Subject: Wafer pre-aligner for our handling tools

Hello,

We build inspection tools in which a robot lifts silicon wafers from a cassette. They arrive off centre and turned at random. We need a stand-alone wafer pre-aligner beside the robot, about 400 a year.

It must take notched 200 and 300 mm wafers without a changeover, up to 10 mm off centre. Within 5 s it should know the centre to 0.1 mm and have the notch at the ordered angle to 0.1 degrees. Only the middle of the wafer's back may be touched, and not by metal. If power fails, a held wafer must stay held.

The robot's fork has 90 mm between its tines. It needs 8 mm free below the wafer and 12 mm above, wherever the wafer reaches. The hand-over height may be 200 to 280 mm above the deck, and nothing may stand higher than 350 mm. The robot can correct its pick-up position if it is told the error.

The unit sits over a deck opening of 256 x 132 mm, on six M4 threads. From the opening's centre, four are at ±135 lengthwise and ±56 across. Two more are at +135 and ±43.5. Keep within 310 x 155 mm on the deck and under 6 kg, as one fitter lifts it in at arm's length.

All connections come from below: 24 V DC at 2 A on a three-pin round plug, RS-232 to host and robot on nine-pin D-sub plugs (host cable male, robot cable female), and vacuum of 41 kPa below ambient in a hose of 3 mm bore.

It works in a clean room at 15 to 35 °C and is wiped with diluted isopropanol. The fuse and whatever the wafer rests on must be changeable without opening the unit.

We can pay 2,400 euros each, and 10,000 euros for tooling in all.

Regards,
Handling systems purchasing

---

**What wafer and robot demand**

I start with the edge. A 200 mm wafer that lies 10 mm off centre, with a notch 1 mm deep, comes as close to the axis as 100 - 10 - 1 = 89 mm. A 300 mm wafer reaches out to 160 mm. One fixed sensor that covers radii 89 to 160 does both sizes without a changeover.

The wafer has to turn past that sensor, held by its back. The fork may come back shifted by 10 mm, so the chuck's radius must stay under 45 - 10 = 35 mm. I take a chuck 58 mm across, which leaves 6 mm to the tine.

The offset could be removed by a slide under the chuck, with a lift so that the chuck can grip the wafer afresh. That adds two driven axes, and the robot can make the same correction itself. So there is one axis: the chuck turns once, the notch is brought to its angle, and the offset goes to the robot over its serial port.

**Seeing the edge from 200 mm away**

A contact image bar under the wafer would be simple. Such bars usually focus within a few millimetres of their glass, and I must keep 8 mm free there. A telecentric lens would ignore the edge's height, but its front glass must be wider than the 71 mm I need to see, which sits badly with 2,400 euros. I choose three stock singlets, f 36 mm together, and a line sensor with 2,048 pixels of 0.014 mm.

At 1 : 3.1 the 28.7 mm of pixels cover 89 mm, and one pixel is 0.043 mm at the wafer. From wafer to pixels the path is about 36 x (2 + 3.1 + 1/3.1) = 195 mm, plus the lens's own depth: 200 mm as laid out. With the camera overhead, even the lowest hand-over height gives 200 + 200 = 400 mm, above the limit of 350. So the camera goes below and the lamp above, and the wafer lies 246.5 mm above the deck.

The lamp is 18 red LEDs behind an opal diffuser, in a head on one post. Seen from the lens, it backs the edge from radius 88 to 168. The post's near face stands 176.5 mm from the axis, clear of a wafer that reaches 160.

The price of an ordinary lens is that height reads as radius. A 300 mm edge lies 25.5 mm off the lens's axis and about 161 mm from its stop, so 1 mm of height reads as nearly 0.16 mm. Chuck run-out therefore matters: 0.01 mm over 58 becomes 0.052 over 300, and reads as 0.008.

**Turning it and holding it**

A 300 mm wafer weighs 0.128 kg and has 0.5 x 0.128 x 0.15² = 0.00144 kg m². At 720 degrees/s² it asks 0.018 N m. I estimate 0.055 for the seals, so about 0.075 N m in all. A NEMA 23 hybrid servo rated at 0.3 N m has four times that.

A belt would let the motor stand to one side, but it stretches, and the angle would then need an encoder on the spindle. The optics already make the body tall, so I put everything in one line: spindle, bellows coupling, motor, encoder. That takes 169 of the 219 mm between the plates. The motor's encoder of 5,000 lines gives 20,000 counts a turn, or 0.018 degrees.

The spindle is 420 stainless steel, turned, with a hardened and ground track for two lip seals. Vacuum enters a ring chamber between them and goes up the bore. The lower bearing locates the spindle between a shoulder and a circlip; the upper one floats on a wave washer of 50 N.

The chuck is PEI, turned and lapped, with its screw heads sunk below the face. Its grooves open about 850 mm² to the vacuum: 850 x 0.041 = 35 N. At a friction of 0.25 and a mean radius of 21 mm that carries 0.18 N m, ten times what the wafer's acceleration asks.

For the valve, a spring-return type that rests on vacuum would hold the wafer through a power failure. But if power failed while the robot was lifting, it would grip again. A latching 3/2 valve stays where it was in both cases, so I take that. A sensor on the same manifold confirms the grip.

**A frame that keeps slit over lens**

A die-cast body would need a die, and 400 a year with 10,000 euros for all tooling doesn't carry one. A folded sheet box would put its bends between slit and lens. I use two milled plates with a milled upright at each end, all 6061. The camera bracket sits in a groove in the right upright, and two 5 mm dowels in that upright's top place the top plate with its slit. The mass limit settles the metal: the two plates hold about 370 cm³, and steel would add 1.9 kg.

The rest follows the volume. Covers, connector panel, hatch and board carrier are laser-cut 5052 sheet, bent where needed. The two covers are one piece used twice. Turned pieces come from bar. Bearings, seals, motor, coupling, valve, fittings, lenses and connectors are catalogue parts. Bare aluminium is anodised, black in the camera.

**Order of assembly**

Uprights, dowels and board carrier go on the base plate, then boards and camera. Spindle, seals, bearings, motor and manifold are built as a cartridge and screwed under the top plate. That plate is lowered over the dowels. Post, window and lamp follow, then the connector panel with its wires already soldered. The chuck goes on, run-out is measured, and focus and sensor are set on a reference wafer. Hatch, covers and head cover close it.

**Check against the brief**

- Both wafers, 10 mm off centre: met; 89 to 160 mm needed (from 88.75 with a notch at its limit of 1.25 mm), 88 to 168 lit and seen.
- Centre to 0.1 mm, notch to 0.1 degrees: to be tested. Pixel and encoder count are 0.043 mm and 0.018 degrees.
- 5 s: to be tested. At 360 degrees/s the scan takes 1.5 s and the longest turn to the notch 1.0 s, which leaves 2.5 s for gripping and computing.
- Back contact only, no metal: met; 58 mm of PEI, screw heads 0.8 mm below its face.
- Held when power fails: met while the vacuum lasts; the latched valve keeps 35 N on the wafer. If the vacuum itself fails, the wafer is loose. Does your pump stop with the power? Then a check valve and a reservoir must be added.
- Free room: met; 9.3 mm (8 asked) below the wafer at the window, 15.2 (12 asked) above it at the head. Tines clear the chuck by 6 mm at full correction.
- Heights: met; hand-over 246.5 mm (200 to 280), top 312.5 mm (350).
- Deck: met; 280 x 137 mm of 310 x 155, on your threads.
- Mass: about 5.1 kg by estimate; to be weighed.
- Supplies: met. Motor 20 W, valve 1.5, electronics 3 and lamp 0.7 make about 25 W, or 1.05 A of 2. Connectors and hose barb are as asked. Both ports receive on pin 2 and send on pin 3, so a host wired like a PC needs a crossed cable.
- 15 to 35 °C: to be tested, above all the focus.
- Clean room: not shown. Labyrinth, PFPE grease and vent filter are there, but the particles at the wafer have to be counted, against a class you have yet to name.
- Isopropanol: met. Metal, chuck and the polycarbonate window take it. The diffuser is opal polycarbonate too, as acrylic can craze and would get water only; the lamp's brightness through it has to be measured.
- Fuse and chuck changed from outside: met, by a screw cap below and three screws above.
- Price and tooling: not costed. Stock lenses, one axis, a cover used twice and no dies serve them.

Some weak spots stay open. A 300 mm wafer has roughly 50 times the inertia of the motor's own rotor, so the servo loop needs careful tuning, or a heavier rotor if it won't settle in time. There is no brake: without power the spindle coasts to rest with the wafer gripped. A push of more than 50 N on the chuck overcomes the wave washer and moves the spindle 0.1 mm, onto the circlip. Whether you allow the coasting, and how hard your robot presses, is still to be asked; if it may not coast it needs a brake, and above 50 N a stiffer washer. Before the top plate comes off, five cables must be unplugged and freed from their ties and clips, and the vacuum supply tube pulled off.

design.py (build123d, millimetres) builds the pieces and their assembly, and ends with product, the parts list, where each made piece names the folder of its shop programs. Its other words: bodies: what moves as one, the first standing still; joins: how the copies of a body hold; joints: a tree, each at 0 in the pose drawn; stops: copies that meet at the end of a range; order: each copy with the way it comes from, and how far; show: about six seconds of the product at work; stands: false if it is held, hung or bolted down; mounted: what a wall, door or bench holds; in_place: wound, tied or threaded where it sits; yearly: how many are made in a year; spec: the ratings, loads, sizes and flows of such a product; drives: what moves each axis; tools: tool points with their payload; harnesses: wires and cables with their ends, holds and runs, cut to length. Part 1 of 4:

FILE: design.py
"""Single-axis pre-aligner for 200 and 300 mm wafers: a vacuum chuck turns the wafer's edge between a lamp and a line camera."""

import math
from collections import namedtuple

from build123d import *


UP, DOWN = (Align.CENTER, Align.CENTER, Align.MIN), (Align.CENTER, Align.CENTER, Align.MAX)
PX, NX, PY, NY, PZ, NZ = (1, 0, 0), (-1, 0, 0), (0, 1, 0), (0, -1, 0), (0, 0, 1), (0, 0, -1)

# ---------------------------------------------------------------- threads and fits
PITCH = {2.5: 0.45, 3: 0.5, 4: 0.7, 5: 0.8}
CLEAR = {2.5: 2.9, 3: 3.4, 4: 4.5}
TAP_DEPTH, DEEP_TAP = {2.5: 6.5, 3: 8, 4: 10, 5: 6}, {3: 10, 4: 14}  # blind threads
FINE_PITCH = 0.75
SUNK_HEAD = 2.24  # ISO 10642: the head's diameter over the thread's
LEAD_IN, EDGE_BREAK, REAMER_STOCK = 0.5, 0.2, 0.2
PILOT_PLAY = 0.05  # comes off a made spigot, and goes on the seat of a bought one
DOWEL_TIGHT = 0.01  # m6

# ---------------------------------------------------------------- frame and covers
BASE_Z = 21  # the connectors hang this far below the mounting face, through the tool's deck
BASE_L, BASE_T, BASE_R = 280, 6, 2
BODY_L, BODY_W, BODY_H, BODY_R = 254, 137, 233, 24
TOP_RIM = 4.5
TOP_T = 8  # with the rebate inside the covers
FLOOR_Z = BASE_Z + BASE_T
TOP_Z = BASE_Z + BODY_H
CEILING_Z = TOP_Z - TOP_T
DECK_HOLE_X, DECK_HOLE_Y, DECK_INNER_Y = 135, 56, 43.5
DECK_HOLES = [(x, s * y) for s in (-1, 1) for x, y in ((-DECK_HOLE_X, DECK_HOLE_Y), (DECK_HOLE_X, DECK_HOLE_Y), (DECK_HOLE_X, DECK_INNER_Y))]

COVER_T, COVER_SETBACK, COVER_PLAY = 1.5, 0.5, 0.4
COVER_SEAM = 0.8  # the two halves meet on the uprights
COVER_H = BODY_H - BASE_T - TOP_RIM - COVER_PLAY
INSIDE_X = BODY_L / 2 - COVER_SETBACK - COVER_T
COVER_SCREW_Y, COVER_SCREW_ZS = 11, (25, 111, 197)  # above the base plate
COVER_HOLE = 3.8  # wide, for the scatter of two bends
LABEL_L, LABEL_H, LABEL_T, LABEL_R, LABEL_X, LABEL_RISE = 78, 52, 0.2, 1, 4, 2.5

UPRIGHT_W, LEFT_T, RIGHT_T = 45, 13, 16
UPRIGHT_H = CEILING_Z - FLOOR_Z
LEFT_FACE_X, RIGHT_FACE_X = LEFT_T - INSIDE_X, INSIDE_X - RIGHT_T
FRAME_SCREW_X, FRAME_SCREW_Y = 118.5, 15
DOWEL_D, DOWEL_L, DOWEL_OUT, DOWEL_X, DOWEL_PITCH = 5, 12, 4, 120, 34  # two dowels set the camera's upright under the slit
DOWEL_SLIP_D, DOWEL_SLOT_L, DOWEL_ROOM = DOWEL_D + PILOT_PLAY, 7, DOWEL_OUT + LEAD_IN  # their slip hole and slot in the top plate
EARTH_Z = FLOOR_Z + 45
WIRE_NOTCH_W, WIRE_NOTCH_L, WIRE_NOTCH_H = 8, 11, 25

# ---------------------------------------------------------------- underside
PLATE_T, PLATE_R, PLATE_GAP = 2.5, 6, 0.5
PANEL_X, PANEL_L, PANEL_W = -61, 131, 130
PANEL_SCREWS = (118, 88)
BASE_SCREWS = [(x, s * FRAME_SCREW_Y, z) for x, z in ((-FRAME_SCREW_X, PLATE_T), (FRAME_SCREW_X, 0)) for s in (-1, 1)]
PANEL_OPENING = (101, 124)
HATCH_X, HATCH_L, HATCH_W, HATCH_T = 80.5, 62, 76, 1.5
HATCH_SCREWS, CORNER_SINK_D = (40, 62), 5.4
HATCH_OPENING = (54, 52)
POWER_AT, POWER_D, POWER_OUT, POWER_SCREWS = (-92.5, -46.5), 21, 8, 21.4
POWER_BORE, POWER_BORE_DEPTH, POWER_PIN_D, POWER_PIN_OUT = 16, 10, 1.6, 6
POWER_KEYWAY, POWER_KEY, POWER_KEY_ANGLE = (2, 4), (3, 2), 50  # a keyway and two keys let the plug in one way only
POWER_FLANGE, POWER_FLANGE_T, POWER_FLANGE_R, POWER_BACK_D, POWER_BACK = 28.5, 2.5, 3.5, 17, 14
POWER_PINS = [(0, 2.6), (-2.8, 0), (0, -2.6)]  # return, chassis, +24 V
PANEL_PLAY, CUP_L = 0.4, 3  # round the parts' barrels; their solder cups
HOST_AT, ROBOT_AT = (-71, 11.5), (-71, -24)
SERIAL_LABEL_AT, SERIAL_LABEL = (-41.5, 36), (13, 38, 3)
JACK_PITCH, JACK_H, JACK_HEX, JACK_HOLE, JACK_STUD_L = 25, 4, 4.75, 3.2, 8  # D-subminiature, shell size E
DSUB_FLANGE, DSUB_FLANGE_T, DSUB_SHELL_H, DSUB_BACK, DSUB_PITCH, DSUB_ROWS = (30.8, 12.5, 2), 1, 6, 8, 2.77, 2.84
DSUB_CUT_OUT, DSUB_BODY, DSUB_SOCKET = (19.6, 10, 2.8), (18, 9.6, 2.5), (17.2, 7.9, 2.4)  # long side, height, corner
DSUB_SHROUD, DSUB_HOLLOW, DSUB_INSERT, DSUB_INSERT_SINK = (18.8, 9.2, 2.8), (17.8, 8.3, 2.4), (16.3, 7.1, 2), 0.4
FUSE_AT = (-59.5, -48)
FUSE_COLLAR_D, FUSE_NECK_D, FUSE_NECK, FUSE_CAP_D, FUSE_CAP_H, FUSE_FLUTES = 17, 14, 7.5, 16, 9.5, 8
FUSE_FLUTE_D, FUSE_FLUTE_PCD, FUSE_CAP_DISH = 3, 16.5, (10, 0.4)
FUSE_THREAD, FUSE_THREAD_L, FUSE_CAP_THREAD, FUSE_CAP_THREAD_L, FUSE_PITCH = 12, 9, 9, 6, 1
FUSE_FLAT = 5.3  # from the axis; in the panel's D it keeps the holder from turning with its cap
FUSE_BODY_D, FUSE_BACK, FUSE_TAG, FUSE_TAG_PITCH = 10.5, 28, (0.6, 2.8, 5), 4.5
FUSE_D, FUSE_L, FUSE_GLASS_D, FUSE_FERRULE, FUSE_PLAY, FUSE_DROP = 6.3, 32, 5.7, 6, 0.1, 14
BUTTON_AT, BUTTON_D, BUTTON_OUT, BUTTON_THREAD, BUTTON_BUSH, DRESS_NUT_D, DRESS_NUT_H = (-103, 0), 3.8, 11, 6, 6, 10, 3.5
BUTTON_STROKE, BUTTON_PLAY, BUTTON_BODY_D, BUTTON_BACK, BUTTON_TAG = 1.5, 0.1, 10, 20, (0.5, 2, 4)
BUTTON_COLLAR = (6, 5, 7)  # its diameter and its two faces
INLET_AT, INLET_D, INLET_HEX, INLET_HEX_H, INLET_OUT, INLET_ANGLE = (-103.5, 29), 9, 11, 3, 11, 37
SWIVEL_SQ, SWIVEL_R, SWIVEL_HEAD_D, SWIVEL_H, SWIVEL_SLOT = 8, 2.5, 7.4, 10, 1
BARB_D, BARB_L, BARB_NECK, BARB_BORE, BARB_Z, BARB_REACH = 4, 3, 3.4, 2.2, 5, 13.5  # for hose of 3 bore
INLET_THREAD, INLET_IN, PANEL_NUT_H, FUSE_NUT_HEX = 8, 9, 2.5, 15

# ---------------------------------------------------------------- top
AXIS_X = -71
CHUCK_D, CHUCK_T, CHUCK_LIFT = 58, 12.5, 1
CHUCK_SCREWS, CHUCK_PCD, CHUCK_ANGLE, CHUCK_SINK_D, CHUCK_SINK = 3, 25.4, 50, 8, 0.8
CHUCK_GROOVES, GROOVE_W, GROOVE_DEPTH, SPOKE_W = (44, 54), 2.5, 0.6, 1.5  # outer diameters of the rings
SPOKE_L, SPOKE_ANGLE = (CHUCK_GROOVES[-1] - GROOVE_W) / 2, 180 / CHUCK_SCREWS  # one between each two screws
CHUCK_MOUTH_D = 7
TOMMY_D, TOMMY_DEPTH, TOMMY_DROP = 2, 9, 3.5  # a hole in the rim
WAFER_Z = TOP_Z + CHUCK_LIFT + CHUCK_T
OPTIC_X = 53.5
WINDOW_L, WINDOW_W, WINDOW_T, WINDOW_R, WINDOW_LIFT = 101, 31, 3, 1.5, 1.2
WINDOW_SCREW_X, WINDOW_SCREWS = 52, (35.5, 16, 3, 2)  # pitches and counts
MASK_T, SLIT_L, SLIT_W, LIGHT_SLOT = 0.5, 88, 3, (94, 6)
FOAM_T, FOAM_SETBACK = 1, 0.3  # the gaskets of window and diffuser
BUSH_D, BUSH_COLLAR_D, BUSH_COLLAR_H, BUSH_PLAY = 4.2, 6.2, 1.5, 0.3
FOAM_FITTED = WINDOW_LIFT - MASK_T
BUSH_H = FOAM_FITTED + WINDOW_T
INSET_AT, INSET_L, INSET_W, INSET_R, INSET_GAP, INSET_SCREWS = (51.5, -28.5), 91, 19, 4, 0.25, 78
SERVICE_SLOT = (62, 10)

# ---------------------------------------------------------------- head
HEAD_X, HEAD_L, HEAD_W, HEAD_H, HEAD_R, HEAD_GAP = 67.5, 119, 44, 50, 5, 29.5
HEAD_WALL, HEAD_ROOF, HEAD_LEDGE, HEAD_POCKET_R, HEAD_PLAY, HEAD_TAP = 2.5, 4, 1.5, 6.5, 0.2, 6.3
HEAD_Z = TOP_Z + HEAD_GAP
HEAD_SCREW_Z = HEAD_Z + 21.5
HEAD_SCREWS = [(-1, 0), (1, -8), (1, 8)]  # end and y
POST_L, POST_W = 19, 12
POST_H = 43
POST_X = HEAD_X + HEAD_L / 2 - HEAD_WALL - POST_L / 2
FOOT_W, FOOT_FLAT, FOOT_H, FOOT_TOE, WING_GAP = 50, 33, 6.5, 4, 0.7
FOOT_SCREW_X, FOOT_SCREW_Y = 113.5, 11
DIMPLE_Y, DIMPLE_TIP_Z = 20, 4.5  # a spot of 90 degrees in each wing
POST_PILOT, POST_PILOT_L, WIRE_BORE = 8, 3, 4
LAMP_Z, LAMP_H, LAMP_R = HEAD_Z + 4, 22, 7  # lamp housing
LAMP_L, LAMP_W = HEAD_L - 2 * HEAD_WALL - HEAD_PLAY, HEAD_W - 2 * HEAD_WALL - 2 * HEAD_PLAY
HEAD_SEAT = LAMP_Z + LAMP_H + HEAD_PLAY / 2 - HEAD_Z
LAMP_SCREW_PITCH = 12
LIGHT_X = 57.5
CHAMBER, CHAMBER_H = (91, 20.5, 4.5), 14.5
DIFFUSER, DIFFUSER_T, FOAM_WEB = (93.5, 38, 7), 2, 1.5  # the web closes its gasket at each end
DIFFUSER_SCREWS = (37, 28, 3, 2)  # pitches and counts; the middle pair keeps the foam from bowing it
DIFFUSER_SINK = FOAM_FITTED + DIFFUSER_T + BUSH_COLLAR_H - BUSH_H
LAMP_BOARD, LIGHT_SCREWS = (92, 34, 5), (74, 26)
LED_COUNT, LED_PITCH, LED_ROWS, LED_WELL, LED_HOLE, LEAD_PITCH = 9, 10.5, 12.5, 6.5, 0.9, 2.54  # in each of two rows
LED_GRID = (LED_PITCH, LED_ROWS, LED_COUNT, 2)
LED_D, LED_H, LED_RIM_D, LED_RIM_H, LED_LEAD = 5, 8.6, 5.8, 1, (0.5, 0.5, 4)

# ---------------------------------------------------------------- spindle and drive; heights from the top plate's underside
HUB_D, HUB_T, HUB_Z, HUB_PLAY, HUB_TAP = 36, 3, 15.5, 0.1, 6
LABYRINTH_GAP = 0.5  # all round the housing's rim, which stands between the spindle's flinger and the chuck's skirt
VACUUM_BORE = 4
ORING_BORE, ORING_CORD, ORING_GROOVE_W, ORING_GROOVE_DEPTH = 8, 1.5, 2.1, 1.15
UPPER_BEARING, UPPER_Z = (15, 32, 9), -3  # 6002: bore, outside, width
LOWER_BEARING, LOWER_Z = (10, 26, 8), -39  # 6000
SEAT_TIGHT = 0.005  # k5
FLOAT_PLAY = 0.02  # G7: the 6002's outer ring slides in its seat, on a film of PFPE grease
SEAL_BORE, SEAL_D, SEAL_H, SEAL_TIGHT, LIP_TIGHT, SEAL_LEAD_IN = 14, 22, 4, 0.2, 0.5, 1  # DIN 3760 A
TRACK_CONE_D, TRACK_CONE_L = 12, 3  # DIN 3760: the cone that spreads the lips; its small end is the shoulder of the 6000
PORT_Z, RING_ROOM_D, RING_ROOM_H = -16, 17, 12
WAVE_H, WAVE_PRESS, WAVE_T, WAVE_RIMS, WAVES = 1.6, 0.2, 0.4, (26.4, 31.6), 3
CIRCLIP_GROOVE_D, CIRCLIP_GROOVE_W, CIRCLIP_T, CIRCLIP_W, CIRCLIP_LUG, CIRCLIP_HOLE, CIRCLIP_GAP = 27.2, 1.3, 1.2, 2.8, 4.7, 2, 5.3  # DIN 472, 26 x 1.2
SPACER_D, SPACER_H, SPACER_PLAY = 14, 4, 0.1
SPINDLE_NUT_D, SPINDLE_NUT_H, SPINDLE_NUT_SLOT, SPINDLE_NUT_LOCKS, SPINDLE_NUT_LOCK_Z = 18, 8, (3, 2), 3, 5
THREAD_TOP_Z, THREAD_END_Z, SPINDLE_END_Z, SHAFT_D = -42.5, -52, -64, 8
SHOULDER_D, WHEEL_RELIEF = 19, (1, 0.4)  # the relief's width, and what it takes off the diameter
HOUSING_D, PORT_Y, HOUSING_SCREWS = 56, 26, (23, 4, 45)  # the screws' radius, count and first angle
HOUSING_PILOT, HOUSING_PILOT_L, HOUSING_SPIGOT, HOUSING_SPIGOT_L = 37, 7.5, 34, 4
COUPLING_D, COUPLING_L, COUPLING_HUB, COUPLING_WAVES = 25, 32, 11, 4
BELLOWS_BORE, BELLOWS_FOLD, CLAMP_SLIT, CLAMP_SLIT_H, CLAMP_COUNTERBORE = 14.4, 4.5, 1, 7.7, 5.8
CLAMP_SEATS = [(3, 8, 4), (3, 8, COUPLING_L - 4)]
MOTOR_SQ, MOTOR_L, MOTOR_FLANGE_T, MOTOR_SCREWS, MOTOR_PILOT, MOTOR_SHAFT_L = 56.4, 56, 5, 47.14, 38.1, 21  # NEMA 23
MOTOR_PILOT_H, MOTOR_BEVEL, MOTOR_NOTCH, MOTOR_OUTLET, MOTOR_OUTLET_RISE = 1.6, 2, (19, 19, 4.8), (14, 8, 8), 7
ENCODER_D, ENCODER_H = 44, 18
COUPLING_Z = SPINDLE_END_Z + COUPLING_HUB - COUPLING_L
MOTOR_Z = COUPLING_Z + COUPLING_HUB - MOTOR_SHAFT_L
MOUNT_SQ, MOUNT_BEVEL, MOUNT_WEB, MOUNT_WINDOW, MOUNT_WINDOW_R, MOUNT_SCREWS = 60, 2, 8, 40, 5.5, (22, 41)
MOUNT_H, MOTOR_SEAT = LOWER_Z - MOTOR_Z, MOTOR_PILOT + PILOT_PLAY

# ---------------------------------------------------------------- vacuum
TUBE_D, TUBE_BORE, TUBE_BEND = 4, 2.5, 14
SUPPLY_RISE = 36  # the supply tube crosses under the encoder
PORT_THREAD, FITTING_THREAD_L = 5, 4
PORT_DEPTH = TAP_DEPTH[PORT_THREAD]
FITTING_D, FITTING_H, FITTING_HEX, FITTING_HEX_H, TUBE_INSERT = 9.8, 16.7, 10, 4, 15
ELBOW_D, ELBOW_H, ELBOW_HEX, ELBOW_REACH, ELBOW_BEVEL, ELBOW_BORE = 10.5, 12, 8, 18.5, 1.5, 2.7
COLLET_D, COLLET_NECK, COLLET_T = 8, 5.9, 1.1  # the fittings' release collar
MANIFOLD_T, MANIFOLD_H = 16, 40
MANIFOLD_X = AXIS_X + MOUNT_SQ / 2 + MANIFOLD_T / 2
MANIFOLD_Z = CEILING_Z + MOTOR_Z + MANIFOLD_H / 2
MANIFOLD_SCREWS = [(-18, 14), (18, 14)]  # y, z
VALVE_T, VALVE_W, VALVE_BODY_H, VALVE_COIL, VALVE_COIL_H, VALVE_LEAD_Z = 15, 16, 24, (14, 15, 3), 26, 30
VALVE_OUTLET = (8, 2, 4)  # the moulded bush that grips its leads
VALVE_PORT, VALVE_PORT_PITCH, SPOOL_D, SPOOL_ENDS, VALVE_STROKE = 2, 4, 4, (-10, 23), 3
SPOOL_PLAY, WAIST_D, WAIST_ENDS = 0.04, 1.4, (-4.8, 1.8)
VENT_THREAD, VENT_THREAD_L, VENT_DEPTH, FILTER_D, FILTER_L, FILTER_HEX, FILTER_HEX_H = 3, 3, 4, 5, 8, 5.5, 2.5
GASKET, GASKET_T, GASKET_SEAT, GASKET_ROOM = (9, 5), 1, 0.8, 0.8
VALVE_SCREWS = [(5, 7), (-5, -7)]  # y, z
VALVE_X = MANIFOLD_X + (MANIFOLD_T + VALVE_T) / 2
SENSOR_D, SENSOR_L, SENSOR_HEX, SENSOR_HEX_H = 11.5, 24, 12, 5

# ---------------------------------------------------------------- camera
BRACKET_Z, BRACKET_T, BRACKET_LET_IN, BRACKET_SCREW_Y = BASE_Z + 70, 14, 1.5, 14
BRACKET_GROOVE_Z, BRACKET_GROOVE_W, BRACKET_COUNTERBORE = BRACKET_Z + BRACKET_T / 2 - FLOOR_Z, BRACKET_T + 0.1, (8, 4.5)
HOOD_L, HOOD_W, HOOD_H, HOOD_R, HOOD_ROOM, HOOD_ROOM_R, HOOD_SCREWS = 54, 40, 25, 4, (46, 20), 5.5, (44, 31)
HOOD_HOLE = 4.5  # hood and sensor slide 0.75 each way under the washers, until the row of pixels lies in the slit's image
# A flat-field triplet of f 36 from stock crown singlets. At 1 : 3.1 the 28.7 of pixels cover radii 81 to 168 of the wafer, 0.043 a pixel.
FRONT_LENS = (20, 12.9, 6.3)  # plano-convex, f 25: diameter, radius of curvature, thickness in the middle
MIDDLE_LENS = (12, 21, 1.7)  # biconcave, f -20; its hollows run out to the rim
REAR_LENS = (12, 15.5, 2.7)  # plano-convex, f 30
FRONT_CLEAR, LENS_CLEAR, LENS_PLAY = 16, 10, 0.1
STOP_D, STOP_RIM_D, STOP_T, LENS_SPACER_H = 3, REAR_LENS[0] - 2 * LENS_PLAY, 0.5, 2
BARREL_Z, BARREL_H, BARREL_THREAD, BARREL_PITCH, BARREL_THREAD_L, BARREL_GRIP_D = BRACKET_Z + 2, 34, 32, 1, 20, 35
LENS_SEAT, CELL_STEP, RETAINER_SEAT, FLARE_D, FLARE_H = 11.5, 16.5, 22, 18, 10
CEMENT_GAP, MIDDLE_WELL_Z, FRONT_WELL_Z = 0.5, 15, 20  # wells round the rims of two lenses; the cement in them takes up the barrel's growth
RETAINER_THREAD, RETAINER_H, RETAINER_RELIEF_D = 24, 6, 24.4
RETAINER_THREAD_L, RETAINER_Z = BARREL_H - RETAINER_SEAT - 2 * FINE_PITCH, BARREL_Z + RETAINER_SEAT
LENS_RING_BORE, LENS_RING_CORD, LENS_RING_RECESS = 16, 2, 1.8  # an O-ring, squeezed by a fifth, presses the stack with about 50 N
SPANNER_SLOT = (2, 1)
LOCK_RING_D, LOCK_RING_H = 40, 5
SENSOR_BOARD, SENSOR_BOARD_SHIFT = (78, 48), 10
SENSOR_SCREWS = [(x, s * HOOD_SCREWS[1] / 2) for s in (-1, 1) for x in (5, HOOD_SCREWS[0] / 2)]  # all four lie over the hatch
LINE_SENSOR, LINE_SENSOR_PINS, LINE_SENSOR_ROWS, LINE_SENSOR_HOLE = (41.6, 10, 2.8), 12, 10.16, 0.8  # S11639-01, 24-pin dual in-line
PIXEL_WELL = (32, 4, 1.4)

# ---------------------------------------------------------------- electronics
BOARD_T, BOARD_R, BOARD_HOLE = 1.6, 2, 3.2
CARRIER_T, CARRIER_BEND, CARRIER_Y, CARRIER_X, CARRIER_H = 2, 2, -32, 2, 212
CARRIER_FOOT, CARRIER_TAB, CARRIER_TAB_H, CARRIER_RELIEF, CARRIER_HOLE = 30, 25, 76, 5, 3.8
CARRIER_FOOT_SCREWS = [(12.5, -56), (25.5, -56), (104.5, -56), (104.5, -46)]
CARRIER_TAB_SCREWS = [(-15, 150), (-15, 184)]  # y, height above the base plate
STANDOFF_D, STANDOFF_H = 4.2, 8
BOARD_X, BOARD_L, BOARD_INSET = 52, 96, 5
DRIVE_BOARD_Z, DRIVE_BOARD_H = FLOOR_Z + 51, 74
CONTROL_BOARD_Z, CONTROL_BOARD_H = FLOOR_Z + 163, 94
BOARD_FACE_Y = CARRIER_Y - STANDOFF_H - BOARD_T
PH, XH, VH = "PH", "XH", "VH"  # JST series, of 2, 2.5 and 3.96 pitch
Header = namedtuple("Header", "series ways x y turn")  # its place on its board; no two on one board are alike
SIDE_ROW, LOWER_ROW, LINK_X, LINK_WAYS = 6 - BOARD_L / 2, 12 - CONTROL_BOARD_H / 2, -12, 11
DRIVE_HEADERS = {"power": Header(VH, 2, SIDE_ROW + 1, -19, -90), "motor": Header(XH, 4, SIDE_ROW, 2, -90),
                 "valve": Header(XH, 3, SIDE_ROW, 20, -90), "link": Header(XH, LINK_WAYS, LINK_X, 30, 0)}
CONTROL_HEADERS = {"encoder": Header(XH, 6, SIDE_ROW, -29.25, -90), "robot": Header(PH, 4, SIDE_ROW, -14, -90),
                   "host": Header(PH, 3, SIDE_ROW, -2, -90), "reset": Header(PH, 2, SIDE_ROW, 9, -90),
                   "vacuum": Header(XH, 3, SIDE_ROW, 22, -90), "link": Header(XH, LINK_WAYS, LINK_X, LOWER_ROW, 0),
                   "camera": Header(PH, 8, 16, LOWER_ROW, 0), "lamp": Header(XH, 2, 33, LOWER_ROW, 0)}
SENSOR_HEADERS, LAMP_HEADERS = {"camera": Header(PH, 8, 44.5, -6, 90)}, {"lamp": Header(PH, 2, 34, -1, 180)}
BOARDS = {  # each board's place
    "drive": Pos(BOARD_X, CARRIER_Y - STANDOFF_H, DRIVE_BOARD_Z) * Rot(90, 0, 0),
    "control": Pos(BOARD_X, CARRIER_Y - STANDOFF_H, CONTROL_BOARD_Z) * Rot(90, 0, 0),
    "sensor": Pos(OPTIC_X, 0, BRACKET_Z - HOOD_H - BOARD_T),
    "lamp": Pos(LIGHT_X, 0, LAMP_Z + LAMP_H),
}

# ---------------------------------------------------------------- what holds the wiring
LOOM_D, ENCODER_CABLE_D, CAMERA_CABLE_D, SENSOR_CABLE_D, VALVE_LEADS_D = 4, 4.2, 4, 2.7, 3.8  # the cables are thin-walled
LANE_X, LANE_Z, LANE_R = -23, FLOOR_Z + 20, 4  # the carrier's web goes on beside the boards, as a lane for the cables
TIE_SLOT, TIE_BRIDGE = (5, 2.5), 4  # two slots and the bridge between them, for a tie 2.5 wide
INNER_LANE, OUTER_LANE = -4, -15
BRIDGES = {"loom foot": (INNER_LANE, FLOOR_Z + 27), "loom middle": (INNER_LANE, FLOOR_Z + 81), "robot branch": (INNER_LANE, FLOOR_Z + 135),
           "host branch": (INNER_LANE, FLOOR_Z + 151), "encoder": (OUTER_LANE, FLOOR_Z + 101), "valve lower": (OUTER_LANE, FLOOR_Z + 125),
           "valve upper": (OUTER_LANE, FLOOR_Z + 157), "vacuum": (OUTER_LANE, FLOOR_Z + 167)}  # x, z
TIE_MOUNT_AT, TIE_MOUNT_SQ, TIE_MOUNT_T, TIE_SADDLE, TIE_TUNNEL = (-42, -6), 19, 1.8, (7, 6, 4.6), (3.6, 1.5)
Grommet = namedtuple("Grommet", "x hole bore lip")
CAMERA_GROMMET, VALVE_GROMMET = Grommet(86, 25, 19, 31), Grommet(14, 16, 12, 21)  # between the boards; each passes its cables' plugs
GROMMET_Z, GROMMET_LIP_T, GROMMET_PLAY = FLOOR_Z + 102, 2, 0.1
SMALL_CLIP, LARGE_CLIP, CLIP_T, CLIP_W, CLIP_LEG, CLIP_HOLE = 3, 4, 1.2, 10, 8, 4.4  # P-clips; the leg runs from the bore to the screw
LAMP_CLIP_ZS, CAMERA_CLIP_AT = (FLOOR_Z + 135, FLOOR_Z + 185), (12, FLOOR_Z + 117)
UPRIGHT_CLIP_SCREWS = [*[(CLIP_LEG + SMALL_CLIP / 2, z) for z in LAMP_CLIP_ZS], CAMERA_CLIP_AT]  # y, z
PILLAR_Z, PILLAR_D, PILLAR_H = FLOOR_Z + 42, 7.1, 20  # a standoff whose two clips carry motor and supply wires over the signal cables
CLIPS = {  # each clip's bore, and the place of its screw's hole
    "lamp lower": (SMALL_CLIP, Plane((RIGHT_FACE_X, *UPRIGHT_CLIP_SCREWS[0]), x_dir=PY, z_dir=NX)),
    "lamp upper": (SMALL_CLIP, Plane((RIGHT_FACE_X, *UPRIGHT_CLIP_SCREWS[1]), x_dir=PY, z_dir=NX)),
    "camera": (LARGE_CLIP, Plane((RIGHT_FACE_X, *CAMERA_CLIP_AT), x_dir=PZ, z_dir=NX)),
    "motor": (LARGE_CLIP, Plane((OUTER_LANE, CARRIER_Y - PILLAR_H, PILLAR_Z), x_dir=NZ, z_dir=NY)),
    "supply": (LARGE_CLIP, Plane((OUTER_LANE, CARRIER_Y - PILLAR_H - 2 * CLIP_T, PILLAR_Z), x_dir=PZ, z_dir=NY)),
}
LUG_T = 0.8  # the earth wire's ring terminal
JACKET_OUT = 16  # a tie grips a cable on its jacket, which ends this far beyond it
CAMERA_JACKET = {"lower strip": ((RIGHT_FACE_X - 9, 16, BRACKET_Z - 9), PY),
                 "upper strip": ((CAMERA_GROMMET.x - 2, CARRIER_Y - 10, GROMMET_Z - 3), (-0.5, -1, 0))}  # where it ends, and its way there
BREAKOUTS = {"before fuse": (-76, -50, FLOOR_Z + 33), "after fuse": (-42, -55, FLOOR_Z + 33)}  # between them the return runs alone
BOWS = {  # where the fitter leads each run
    "earth": [(LEFT_FACE_X + 12, -42, EARTH_Z + 2)], "loom": [(-18, -28, FLOOR_Z + 7)], "motor": [(-50, -61, FLOOR_Z + 64)],
    "valve": [(VALVE_GROMMET.x - 9, CARRIER_Y + 12, GROMMET_Z + 4), (VALVE_GROMMET.x, CARRIER_Y, GROMMET_Z)],
    "link": [(BOARD_X + LINK_X, CARRIER_Y - 30, GROMMET_Z + 2)], "camera": [(RIGHT_FACE_X - 6, 44, BRACKET_Z + 17)],
    "post": [(POST_X - 11, 0, LAMP_Z + LAMP_H + 16), (POST_X, 0, LAMP_Z + LAMP_H), (POST_X, 0, CEILING_Z)],
    "lamp": [(CAMERA_GROMMET.x + 1, CARRIER_Y, GROMMET_Z + 5)],
}

# ---------------------------------------------------------------- standard parts
KEY = {2.5: 1.5, 3: 2, 4: 2.5}  # across the socket's flats; a cap head's is 0.5 wider
CAP_HEAD = {2.5: 4.5, 3: 5.5, 4: 7}  # ISO 4762
PAN_HEAD = {3: (5.6, 2.4)}  # ISO 7045: diameter, height
NUT = {2.5: (5, 2), 3: (5.5, 2.4)}  # ISO 4032: across flats, height
WASHER = {3: (3.2, 7, 0.5), 4: (4.3, 9, 0.8)}  # ISO 7089: bore, outside, thickness
LOCK_WASHER, LOCK_WASHER_SPLIT = {3: (3.1, 6.2, 0.8), 4: (4.1, 7.6, 0.9)}, 0.4  # DIN 127 B
WASHER_T, HOOD_WASHER_T, LOCK_WASHER_T, JACK_WASHER_T = WASHER[4][2], WASHER[3][2], LOCK_WASHER[4][2], LOCK_WASHER[3][2]


# ---------------------------------------------------------------- features
def corners(pitches, x=0, y=0):
    """The four corners of a rectangular pattern about x, y."""
    return [(x + i * pitches[0] / 2, y + j * pitches[1] / 2) for j in (-1, 1) for i in (-1, 1)]


def facing(point, way):
    """A place whose z axis points the given way."""
    return Plane(origin=point, z_dir=way).location


def bore(d, depth):
    Cylinder(d / 2, depth, align=DOWN, mode=Mode.SUBTRACT)


def drill(d, depth):
    """A hole that ends in the drill's point."""
    bore(d, depth)
    with Locations((0, 0, -depth)):
        Cone(0, d / 2, 0.3 * d, align=DOWN, mode=Mode.SUBTRACT)


def seat(d, depth):
    """A bore with a lead-in."""
    bore(d, depth)
    Cone(d / 2, d / 2 + LEAD_IN, LEAD_IN, align=DOWN, mode=Mode.SUBTRACT)


def tap(d, depth=None):
    """A blind thread, drilled three pitches deeper."""
    depth = depth or TAP_DEPTH[d]
    bore(d, depth)
    bore(d - PITCH[d], depth + 3 * PITCH[d])


def ream(d, depth):
    """A blind H7 hole; its drill goes deeper than the reamer."""
    bore(d, depth)
    bore(d - REAMER_STOCK, depth + 2 * LEAD_IN)


def countersink(d, depth):
    """The clearance hole and seat of an ISO 10642 screw."""
    bore(CLEAR[d], depth)
    Cone(d / 2, SUNK_HEAD * d / 2, (SUNK_HEAD - 1) * d / 2, align=DOWN, mode=Mode.SUBTRACT)


def half_section(*points):
    """A turned outline from (diameter, z) pairs."""
    with BuildSketch(Plane.XZ) as section:
        Polygon(*[(d / 2, z) for d, z in points], align=None)
    return section.sketch


def onto_wall(d, z, across, along):
    """The points of a lead-in chamfer, from a face at z onto a wall of diameter d. across and along are the signs of the way that the outline runs."""
    return (d - 2 * across * LEAD_IN, z), (d, z + along * LEAD_IN)


def onto_face(d, z, across, along):
    """The same, from the wall onto the face."""
    return (d, z - along * LEAD_IN), (d + 2 * across * LEAD_IN, z)


def relief(d, shoulder, pitch=None):
    """The points of a groove under a shoulder, in which the grinding wheel, or the tool for a thread of this pitch, runs out."""
    wide, drop = (2 * pitch, 1.6 * pitch) if pitch else WHEEL_RELIEF
    return (d, shoulder - wide), (d - drop, shoulder - wide), (d - drop, shoulder)


def hexagon(across, z=0):
    with BuildSketch(Plane.XY.offset(z)) as section:
        RegularPolygon(across / 2, 6, major_radius=False)
    return section.sketch


def body_outline(inset, mode=Mode.ADD):
    RectangleRounded(BODY_L - 2 * inset, BODY_W - 2 * inset, BODY_R - inset, mode=mode)


def dsub_outline(long, high, radius, at=(0, 0)):
    """The D of a D-subminiature shell: flanks at 10 degrees, the long side toward -x."""
    with BuildSketch() as section:
        with Locations(at):
            Trapezoid(long, high, 80, rotation=-90)
        fillet(section.vertices(), radius)
    return section.sketch


def on_panel(at):
    return (at[0] - PANEL_X, at[1])


def board_holes(height):
    return corners((BOARD_L - 2 * BOARD_INSET, height - 2 * BOARD_INSET))


def sag(radius, d):
    return radius - math.sqrt(radius**2 - d**2 / 4)


def lens_grip(lens, d):
    """A plano-convex lens's thickness at the diameter where its seat touches it."""
    return lens[2] - sag(lens[1], d)


STANDOFFS = [(BOARD_X + x, z + y) for z, h in ((DRIVE_BOARD_Z, DRIVE_BOARD_H), (CONTROL_BOARD_Z, CONTROL_BOARD_H)) for x, y in board_holes(h)]
MIDDLE_LENS_RIM = MIDDLE_LENS[2] + 2 * sag(MIDDLE_LENS[1], MIDDLE_LENS[0])
STOP_Z = BARREL_Z + LENS_SEAT + lens_grip(REAR_LENS, LENS_CLEAR)
MIDDLE_LENS_Z = STOP_Z + STOP_T + sag(MIDDLE_LENS[1], STOP_RIM_D) - sag(MIDDLE_LENS[1], MIDDLE_LENS[0])  # the stop bears just inside its rim
LENS_SPACER_Z = MIDDLE_LENS_Z + MIDDLE_LENS_RIM


# ---------------------------------------------------------------- frame and covers
def make_base_plate():
    with BuildPart() as plate:
        with BuildSketch():
            RectangleRounded(BASE_L, BODY_W, BASE_R)
            for x, opening in ((PANEL_X, PANEL_OPENING), (HATCH_X, HATCH_OPENING)):
                with Locations((x, 0)):
                    RectangleRounded(*opening, PLATE_R, mode=Mode.SUBTRACT)
        extrude(amount=BASE_T)
        for x, long, wide, deep in ((PANEL_X, PANEL_L, PANEL_W, PLATE_T), (HATCH_X, HATCH_L, HATCH_W, HATCH_T)):
            with BuildSketch():  # panel and hatch lie flush
                with Locations((x, 0)):
                    RectangleRounded(long + 2 * PLATE_GAP, wide + 2 * PLATE_GAP, PLATE_R + PLATE_GAP)
            extrude(amount=deep, mode=Mode.SUBTRACT)
        with Locations((0, 0, BASE_T)):
            with Locations(*DECK_HOLES):
                bore(CLEAR[4], BASE_T)
            with Locations(*corners(PANEL_SCREWS, PANEL_X), *corners(HATCH_SCREWS, HATCH_X), *CARRIER_FOOT_SCREWS):
                bore(3, BASE_T)  # M3
        with Locations(*[facing(at, NZ) for at in BASE_SCREWS]):
            countersink(4, BASE_T)
        with Locations(CARRIER_FOOT_SCREWS[2]):  # the corner hole's mouth is countersunk
            Cone(CORNER_SINK_D / 2, 0, CORNER_SINK_D / 2, align=UP, mode=Mode.SUBTRACT)
    return plate.part


def make_top_plate():
    """The upper face is z = 0."""
    with BuildPart() as plate:
        with BuildSketch():
            body_outline(0)
        extrude(amount=-TOP_RIM)
        with BuildSketch():
            body_outline(COVER_SETBACK + COVER_T + COVER_PLAY)
        extrude(amount=-TOP_T)
        with BuildSketch():  # the inset plate's pocket, its round end left open for a fingernail
            with Locations(INSET_AT):
                RectangleRounded(INSET_L + 2 * INSET_GAP, INSET_W + 2 * INSET_GAP, INSET_R + INSET_GAP)
                with Locations((INSET_R - INSET_L / 2, 0)):
                    Circle(INSET_W / 2 + INSET_GAP)
        extrude(amount=-PLATE_T, mode=Mode.SUBTRACT)
        with BuildSketch():
            with Locations((OPTIC_X, 0)):
                SlotOverall(*LIGHT_SLOT)
            with Locations(INSET_AT):
                SlotOverall(*SERVICE_SLOT)
        extrude(amount=-TOP_T, mode=Mode.SUBTRACT)
        with Locations(facing((AXIS_X, 0, -TOP_T), NZ)):
            seat(HOUSING_PILOT, TOP_T)
        with Locations((AXIS_X, 0)), PolarLocations(*HOUSING_SCREWS):  # under the chuck
            countersink(3, TOP_T)
        with Locations((WINDOW_SCREW_X, 0)), GridLocations(*WINDOW_SCREWS):
            bore(2.5, TOP_T)  # M2.5
        with Locations(INSET_AT), GridLocations(INSET_SCREWS, 0, 2, 1):
            bore(3, TOP_T)  # M3
        with Locations((-FRAME_SCREW_X, 0)), GridLocations(0, 2 * FRAME_SCREW_Y, 1, 2):
            countersink(4, TOP_T)
        with Locations((FOOT_SCREW_X, 0)), GridLocations(0, 2 * FOOT_SCREW_Y, 1, 2):
            bore(CLEAR[4], TOP_T)
        with Locations((POST_X, 0)):
            seat(POST_PILOT, TOP_T)
        with Locations(facing((DOWEL_X, -DOWEL_PITCH / 2, -TOP_T), NZ)):  # one dowel places the plate
            ream(DOWEL_SLIP_D, DOWEL_ROOM)
            seat(DOWEL_SLIP_D, DOWEL_ROOM)
        with BuildSketch(Plane.XY.offset(-TOP_T)):  # the other squares it; the slot takes up the error of their pitch
            with Locations((DOWEL_X, DOWEL_PITCH / 2)):
                SlotOverall(DOWEL_SLOT_L, DOWEL_SLIP_D, rotation=90)
        extrude(amount=DOWEL_ROOM, mode=Mode.SUBTRACT)
        chamfer(plate.edges(Select.LAST).group_by(Axis.Z)[0], LEAD_IN)
    return plate.part


def upright_bar(thick, side):
    """What both uprights share. The outer face is x = 0 and looks toward side."""
    with Locations((-side * thick / 2, 0)):
        Box(thick, UPRIGHT_W, UPRIGHT_H, align=UP)
    with Locations(*[facing((side * (FRAME_SCREW_X - INSIDE_X), s * FRAME_SCREW_Y, 0), NZ) for s in (-1, 1)]):
        tap(4, DEEP_TAP[4])
    with Locations(*[facing((0, s * COVER_SCREW_Y, z), (side, 0, 0)) for s in (-1, 1) for z in COVER_SCREW_ZS]):
        tap(3)


def make_left_upright():
    with BuildPart() as upright:
        upright_bar(LEFT_T, -1)
        with Locations((INSIDE_X - FRAME_SCREW_X, 0, UPRIGHT_H)), GridLocations(0, 2 * FRAME_SCREW_Y, 1, 2):
            tap(4)
        with Locations(facing((LEFT_T, 0, EARTH_Z - FLOOR_Z), PX)):
            bore(4, LEFT_T)  # M4, earth
    return upright.part


def make_right_upright():
    with BuildPart() as upright:
        upright_bar(RIGHT_T, 1)
        with Locations((FOOT_SCREW_X - INSIDE_X, 0, UPRIGHT_H)), GridLocations(0, 2 * FOOT_SCREW_Y, 1, 2):
            tap(4)
        with Locations((DOWEL_X - INSIDE_X, 0, UPRIGHT_H)), GridLocations(0, DOWEL_PITCH, 1, 2):
            ream(DOWEL_D, DOWEL_L - DOWEL_OUT)
        with BuildSketch(Plane.YZ.offset(-RIGHT_T)):  # the lamp cable's way out of the post
            with Locations((0, UPRIGHT_H)):
                SlotOverall(2 * WIRE_NOTCH_H, WIRE_NOTCH_W, rotation=90)
        extrude(amount=WIRE_NOTCH_L, mode=Mode.SUBTRACT)
        with Locations((-RIGHT_T, 0, BRACKET_GROOVE_Z)):  # keeps the camera bracket level
            Box(2 * BRACKET_LET_IN, UPRIGHT_W, BRACKET_GROOVE_W, mode=Mode.SUBTRACT)
        with Locations(*[facing((0, s * BRACKET_SCREW_Y, BRACKET_GROOVE_Z), PX) for s in (-1, 1)]):
            bore(*BRACKET_COUNTERBORE)
            bore(CLEAR[4], RIGHT_T)
        with Locations(*[facing((-RIGHT_T, y, z), NX) for y, z in CARRIER_TAB_SCREWS]):
            tap(3)
        with Locations(*[facing((-RIGHT_T, y, z - FLOOR_Z), NX) for y, z in UPRIGHT_CLIP_SCREWS]):
            tap(4)
    return upright.part

def make_cover():
    """The front half; the rear one is the same piece turned round."""
    with BuildPart() as cover:
        with BuildSketch():
            body_outline(COVER_SETBACK)
            body_outline(COVER_SETBACK + COVER_T, Mode.SUBTRACT)
            with Locations((0, -COVER_SEAM / 2)):
                Rectangle(BODY_L, BODY_W, align=(Align.CENTER, Align.MIN), mode=Mode.SUBTRACT)
        extrude(amount=COVER_H)
        with Locations(*[facing((s * (INSIDE_X + COVER_T), -COVER_SCREW_Y, z), (s, 0, 0)) for s in (-1, 1) for z in COVER_SCREW_ZS]):
            bore(COVER_HOLE, COVER_T)
    return cover.part


def make_label(long, high, radius):
    with BuildPart() as label:
        with BuildSketch():
            RectangleRounded(long, high, radius)
        extrude(amount=LABEL_T)
    return label.part


def make_hatch():
    with BuildPart() as hatch:
        with BuildSketch():
            RectangleRounded(HATCH_L, HATCH_W, PLATE_R)
            with Locations(*corners(HATCH_SCREWS)):
                Circle(CLEAR[3] / 2, mode=Mode.SUBTRACT)
        extrude(amount=HATCH_T)
    return hatch.part


def make_inset_plate():
    with BuildPart() as plate:
        with BuildSketch():
            RectangleRounded(INSET_L, INSET_W, INSET_R)
        extrude(amount=PLATE_T)
        with Locations((0, 0, PLATE_T)), GridLocations(INSET_SCREWS, 0, 2, 1):
            countersink(3, PLATE_T)
    return plate.part


def make_slit_mask():
    with BuildPart() as mask:
        with BuildSketch():
            RectangleRounded(WINDOW_L, WINDOW_W, WINDOW_R)
            SlotOverall(SLIT_L, SLIT_W, mode=Mode.SUBTRACT)
            with Locations((WINDOW_SCREW_X - OPTIC_X, 0)), GridLocations(*WINDOW_SCREWS):
                Circle(CLEAR[2.5] / 2, mode=Mode.SUBTRACT)
        extrude(amount=MASK_T)
    return mask.part


def make_window_gasket():
    """Closed-cell foam, drawn free. It keeps dust from the lens, and lifts the window against the bushes' collars."""
    with BuildPart() as gasket:
        with BuildSketch():
            RectangleRounded(WINDOW_L - 2 * FOAM_SETBACK, WINDOW_W - 2 * FOAM_SETBACK, WINDOW_R)
            SlotOverall(*LIGHT_SLOT, mode=Mode.SUBTRACT)
            with Locations((WINDOW_SCREW_X - OPTIC_X, 0)), GridLocations(*WINDOW_SCREWS):
                Circle(BUSH_D / 2, mode=Mode.SUBTRACT)
        extrude(amount=FOAM_T)
    return gasket.part


def make_window():
    with BuildPart() as window:
        with BuildSketch():
            RectangleRounded(WINDOW_L, WINDOW_W, WINDOW_R)
        extrude(amount=WINDOW_T)
        with Locations((WINDOW_SCREW_X - OPTIC_X, 0, WINDOW_T)), GridLocations(*WINDOW_SCREWS):
            CounterBoreHole((BUSH_D + BUSH_PLAY) / 2, (BUSH_COLLAR_D + BUSH_PLAY) / 2, BUSH_COLLAR_H)
    return window.part


def make_window_bush():
    """It takes the countersunk head and leads its force past the window or the diffuser, to the metal behind. Its flush face is z = 0."""
    with BuildPart() as bush:
        Cylinder(BUSH_COLLAR_D / 2, BUSH_COLLAR_H, align=DOWN)
        Cylinder(BUSH_D / 2, BUSH_H, align=DOWN)
        chamfer(bush.edges().group_by(Axis.Z)[0], EDGE_BREAK / 2)
        countersink(2.5, BUSH_H)
    return bush.part


# ---------------------------------------------------------------- connector panel; for its parts z = 0 is the panel's outer face
def make_connector_panel():
    with BuildPart() as panel:
        with BuildSketch():
            RectangleRounded(PANEL_L, PANEL_W, PLATE_R)
            for at, d in ((POWER_AT, POWER_D), (FUSE_AT, FUSE_THREAD), (BUTTON_AT, BUTTON_THREAD), (INLET_AT, INLET_THREAD)):
                with Locations(on_panel(at)):
                    Circle((d + PANEL_PLAY) / 2, mode=Mode.SUBTRACT)
            with Locations(on_panel(FUSE_AT)), Locations((FUSE_FLAT + PANEL_PLAY / 2, 0)):
                Rectangle(FUSE_FLAT, FUSE_THREAD, align=(Align.MIN, Align.CENTER))
            with Locations(on_panel(POWER_AT)), GridLocations(POWER_SCREWS, POWER_SCREWS, 2, 2):
                Circle(CLEAR[2.5] / 2, mode=Mode.SUBTRACT)
            with Locations(on_panel(HOST_AT), on_panel(ROBOT_AT)), GridLocations(0, JACK_PITCH, 1, 2):
                Circle(CLEAR[3] / 2, mode=Mode.SUBTRACT)
        extrude(amount=PLATE_T)
        for at in (HOST_AT, ROBOT_AT):
            extrude(dsub_outline(*DSUB_CUT_OUT, on_panel(at)), amount=PLATE_T, dir=PZ, mode=Mode.SUBTRACT)
        with Locations(*[facing((x, y, 0), NZ) for x, y in corners(PANEL_SCREWS)]):
            countersink(3, PLATE_T)
    return panel.part


def make_power_inlet():
    floor, back = POWER_BORE_DEPTH - POWER_OUT, POWER_BACK - CUP_L
    with BuildPart() as inlet:
        revolve(half_section((0, floor), (POWER_BORE, floor), (POWER_BORE, -POWER_OUT), *onto_wall(POWER_D, -POWER_OUT, 1, 1), (POWER_D, PLATE_T),
                             (POWER_BACK_D, PLATE_T), (POWER_BACK_D, back), (0, back)), Axis.Z)
        with BuildSketch(Plane.XY.offset(PLATE_T)):
            RectangleRounded(POWER_FLANGE, POWER_FLANGE, POWER_FLANGE_R)
            with GridLocations(POWER_SCREWS, POWER_SCREWS, 2, 2):
                Circle(CLEAR[2.5] / 2, mode=Mode.SUBTRACT)
        extrude(amount=POWER_FLANGE_T)
        with Locations((0, 0, floor)):
            with Locations((-POWER_BORE / 2, 0)):
                Box(*POWER_KEYWAY, POWER_BORE_DEPTH, align=DOWN, mode=Mode.SUBTRACT)
            with PolarLocations(POWER_BORE / 2, 2, -POWER_KEY_ANGLE, 2 * POWER_KEY_ANGLE, endpoint=True):
                Box(*POWER_KEY, POWER_OUT, align=DOWN)
        with Locations((0, 0, POWER_BACK)), Locations(*POWER_PINS):
            Cylinder(POWER_PIN_D / 2, POWER_BACK + POWER_PIN_OUT, align=DOWN)
    return inlet.part


def make_serial_connector(male):
    """Nine-way D-subminiature, fitted from behind the panel."""
    contacts = [Pos(s * DSUB_ROWS / 2, 0) * place for s, count in ((-1, 5), (1, 4)) for place in GridLocations(0, DSUB_PITCH, 1, count)]
    mouth = PLATE_T - DSUB_SHELL_H
    with BuildPart() as connector:
        with BuildSketch(Plane.XY.offset(PLATE_T)):
            RectangleRounded(*DSUB_FLANGE, rotation=90)
            with GridLocations(0, JACK_PITCH, 1, 2):
                Circle(JACK_HOLE / 2, mode=Mode.SUBTRACT)
        extrude(amount=DSUB_FLANGE_T)
        extrude(Pos(0, 0, PLATE_T) * dsub_outline(*DSUB_BODY), amount=DSUB_BACK - CUP_L, dir=PZ)
        with Locations((0, 0, PLATE_T)), Locations(*contacts):
            Cylinder(0.7, DSUB_BACK, align=UP)  # solder cups
        if male:
            extrude(Pos(0, 0, mouth) * dsub_outline(*DSUB_SHROUD), amount=DSUB_SHELL_H, dir=PZ)
            extrude(Pos(0, 0, mouth) * dsub_outline(*DSUB_HOLLOW), amount=DSUB_SHELL_H, dir=PZ, mode=Mode.SUBTRACT)
            with Locations((0, 0, PLATE_T)), Locations(*contacts):
                Cylinder(0.5, DSUB_SHELL_H - 0.7, align=DOWN)
        else:
            extrude(Pos(0, 0, mouth) * dsub_outline(*DSUB_SOCKET), amount=DSUB_SHELL_H, dir=PZ)
            extrude(Pos(0, 0, mouth) * dsub_outline(*DSUB_INSERT), amount=DSUB_INSERT_SINK, dir=PZ, mode=Mode.SUBTRACT)
            with Locations((0, 0, PLATE_T)), Locations(*contacts):
                bore(1.4, DSUB_SHELL_H)
    return connector.part


def make_jack_screw():
    with BuildPart() as screw:
        extrude(hexagon(JACK_HEX), amount=JACK_H)
        Cylinder(3 / 2, JACK_STUD_L, align=DOWN)  # M3
        with Locations((0, 0, JACK_H)):
            bore(2.85, JACK_H - 0.6)  # 4-40 UNC for the plug
    return screw.part


def make_fuse_holder():
    with BuildPart() as holder:
        Cylinder(FUSE_COLLAR_D / 2, FUSE_NECK / 3, align=DOWN)
        chamfer(holder.edges().group_by(Axis.Z)[0], 1)
        Cylinder(FUSE_NECK_D / 2, FUSE_NECK, align=DOWN)
        Cylinder(FUSE_THREAD / 2, FUSE_THREAD_L, align=UP)
        with Locations((FUSE_FLAT + FUSE_THREAD / 2, 0)):
            Box(FUSE_THREAD, FUSE_THREAD, FUSE_THREAD_L, align=UP, mode=Mode.SUBTRACT)
        Cylinder(FUSE_BODY_D / 2, FUSE_BACK - FUSE_TAG[2], align=UP)
        with Locations(facing((0, 0, -FUSE_NECK), NZ)):
            bore(FUSE_CAP_THREAD, FUSE_CAP_THREAD_L + FUSE_PITCH)
            bore(FUSE_D + 2 * FUSE_PLAY, FUSE_NECK + FUSE_L - FUSE_DROP)
        with Locations((0, 0, FUSE_BACK), (FUSE_TAG_PITCH, 0, FUSE_BACK)):
            Box(*FUSE_TAG, align=DOWN)
    return holder.part


def make_fuse_cap():
    with BuildPart() as cap:
        with Locations((0, 0, -FUSE_NECK)):
            Cylinder(FUSE_CAP_D / 2, FUSE_CAP_H, align=DOWN)
            Cylinder(FUSE_CAP_THREAD / 2, FUSE_CAP_THREAD_L, align=UP)
        chamfer(cap.edges().group_by(Axis.Z)[0], LEAD_IN)
        bore(FUSE_D + FUSE_PLAY, FUSE_DROP)
        with Locations(facing((0, 0, -FUSE_NECK - FUSE_CAP_H), NZ)):
            bore(*FUSE_CAP_DISH)
            with PolarLocations(FUSE_FLUTE_PCD / 2, FUSE_FLUTES):
                bore(FUSE_FLUTE_D, 0.8 * FUSE_CAP_H)
    return cap.part


def make_fuse():
    with BuildPart() as fuse:
        Cylinder(FUSE_GLASS_D / 2, FUSE_L, align=UP)
        with Locations((0, 0, 0), (0, 0, FUSE_L - FUSE_FERRULE)):
            Cylinder(FUSE_D / 2, FUSE_FERRULE, align=UP)
    return fuse.part


def make_reset_switch():
    collar, low, high = BUTTON_COLLAR
    guide, room, back = BUTTON_D + BUTTON_PLAY, collar + BUTTON_PLAY, BUTTON_BACK - BUTTON_TAG[2]
    with BuildPart() as switch:
        revolve(half_section((guide, -BUTTON_BUSH), (BUTTON_THREAD, -BUTTON_BUSH), (BUTTON_THREAD, PLATE_T), (BUTTON_BODY_D, PLATE_T), (BUTTON_BODY_D, back),
                             (0, back), (0, high + BUTTON_STROKE), (room, high + BUTTON_STROKE), (room, low), (guide, low)), Axis.Z)
        with Locations((0, 0, BUTTON_BACK)), GridLocations(LEAD_PITCH, 0, 2, 1):
            Box(*BUTTON_TAG, align=DOWN)
    return switch.part


def make_reset_plunger():
    collar, low, high = BUTTON_COLLAR
    with BuildPart() as plunger:
        revolve(half_section((0, -BUTTON_OUT), *onto_wall(BUTTON_D, -BUTTON_OUT, 1, 1), (BUTTON_D, low), (collar, low), (collar, high), (0, high)), Axis.Z)
    return plunger.part


def make_dress_nut():
    with BuildPart() as nut:
        Cylinder(DRESS_NUT_D / 2, DRESS_NUT_H, align=DOWN)
        fillet(nut.edges().group_by(Axis.Z)[0], 0.4 * DRESS_NUT_H)
        Hole(BUTTON_THREAD / 2)
    return nut.part


def make_bulkhead():
    with BuildPart() as bulkhead:
        extrude(hexagon(INLET_HEX), amount=-INLET_HEX_H)
        Cylinder(INLET_D / 2, INLET_OUT, align=DOWN)
        Cylinder(INLET_THREAD / 2, INLET_IN, align=UP)
        with Locations((0, 0, INLET_IN), facing((0, 0, -INLET_OUT), NZ)):
            bore(PORT_THREAD, PORT_DEPTH)
            bore(TUBE_BORE, INLET_OUT)
    return bulkhead.part


def make_inlet_elbow():
    """A barbed block that swivels on a slotted hollow screw; it seats on z = 0."""
    with BuildPart() as elbow:
        Box(SWIVEL_SQ, SWIVEL_SQ, SWIVEL_SQ, align=UP)
        fillet(elbow.edges().filter_by(Axis.Z), SWIVEL_R)
        Cylinder(SWIVEL_HEAD_D / 2, SWIVEL_H, align=UP)
        Cylinder(PORT_THREAD / 2, FITTING_THREAD_L, align=DOWN)
        with Locations((0, 0, SWIVEL_H)):
            Box(SWIVEL_SQ, SWIVEL_SLOT, SWIVEL_SLOT, align=DOWN, mode=Mode.SUBTRACT)
        with Locations(facing((BARB_REACH, 0, BARB_Z), PX)):
            Cylinder(BARB_NECK / 2, BARB_REACH, align=DOWN)
            Cone(BARB_D / 2, BARB_NECK / 2, BARB_L, align=DOWN)
            bore(BARB_BORE, BARB_REACH)
        with Locations(facing((0, 0, -FITTING_THREAD_L), NZ)):
            bore(TUBE_BORE, FITTING_THREAD_L + BARB_Z + BARB_NECK / 2)
    return elbow.part
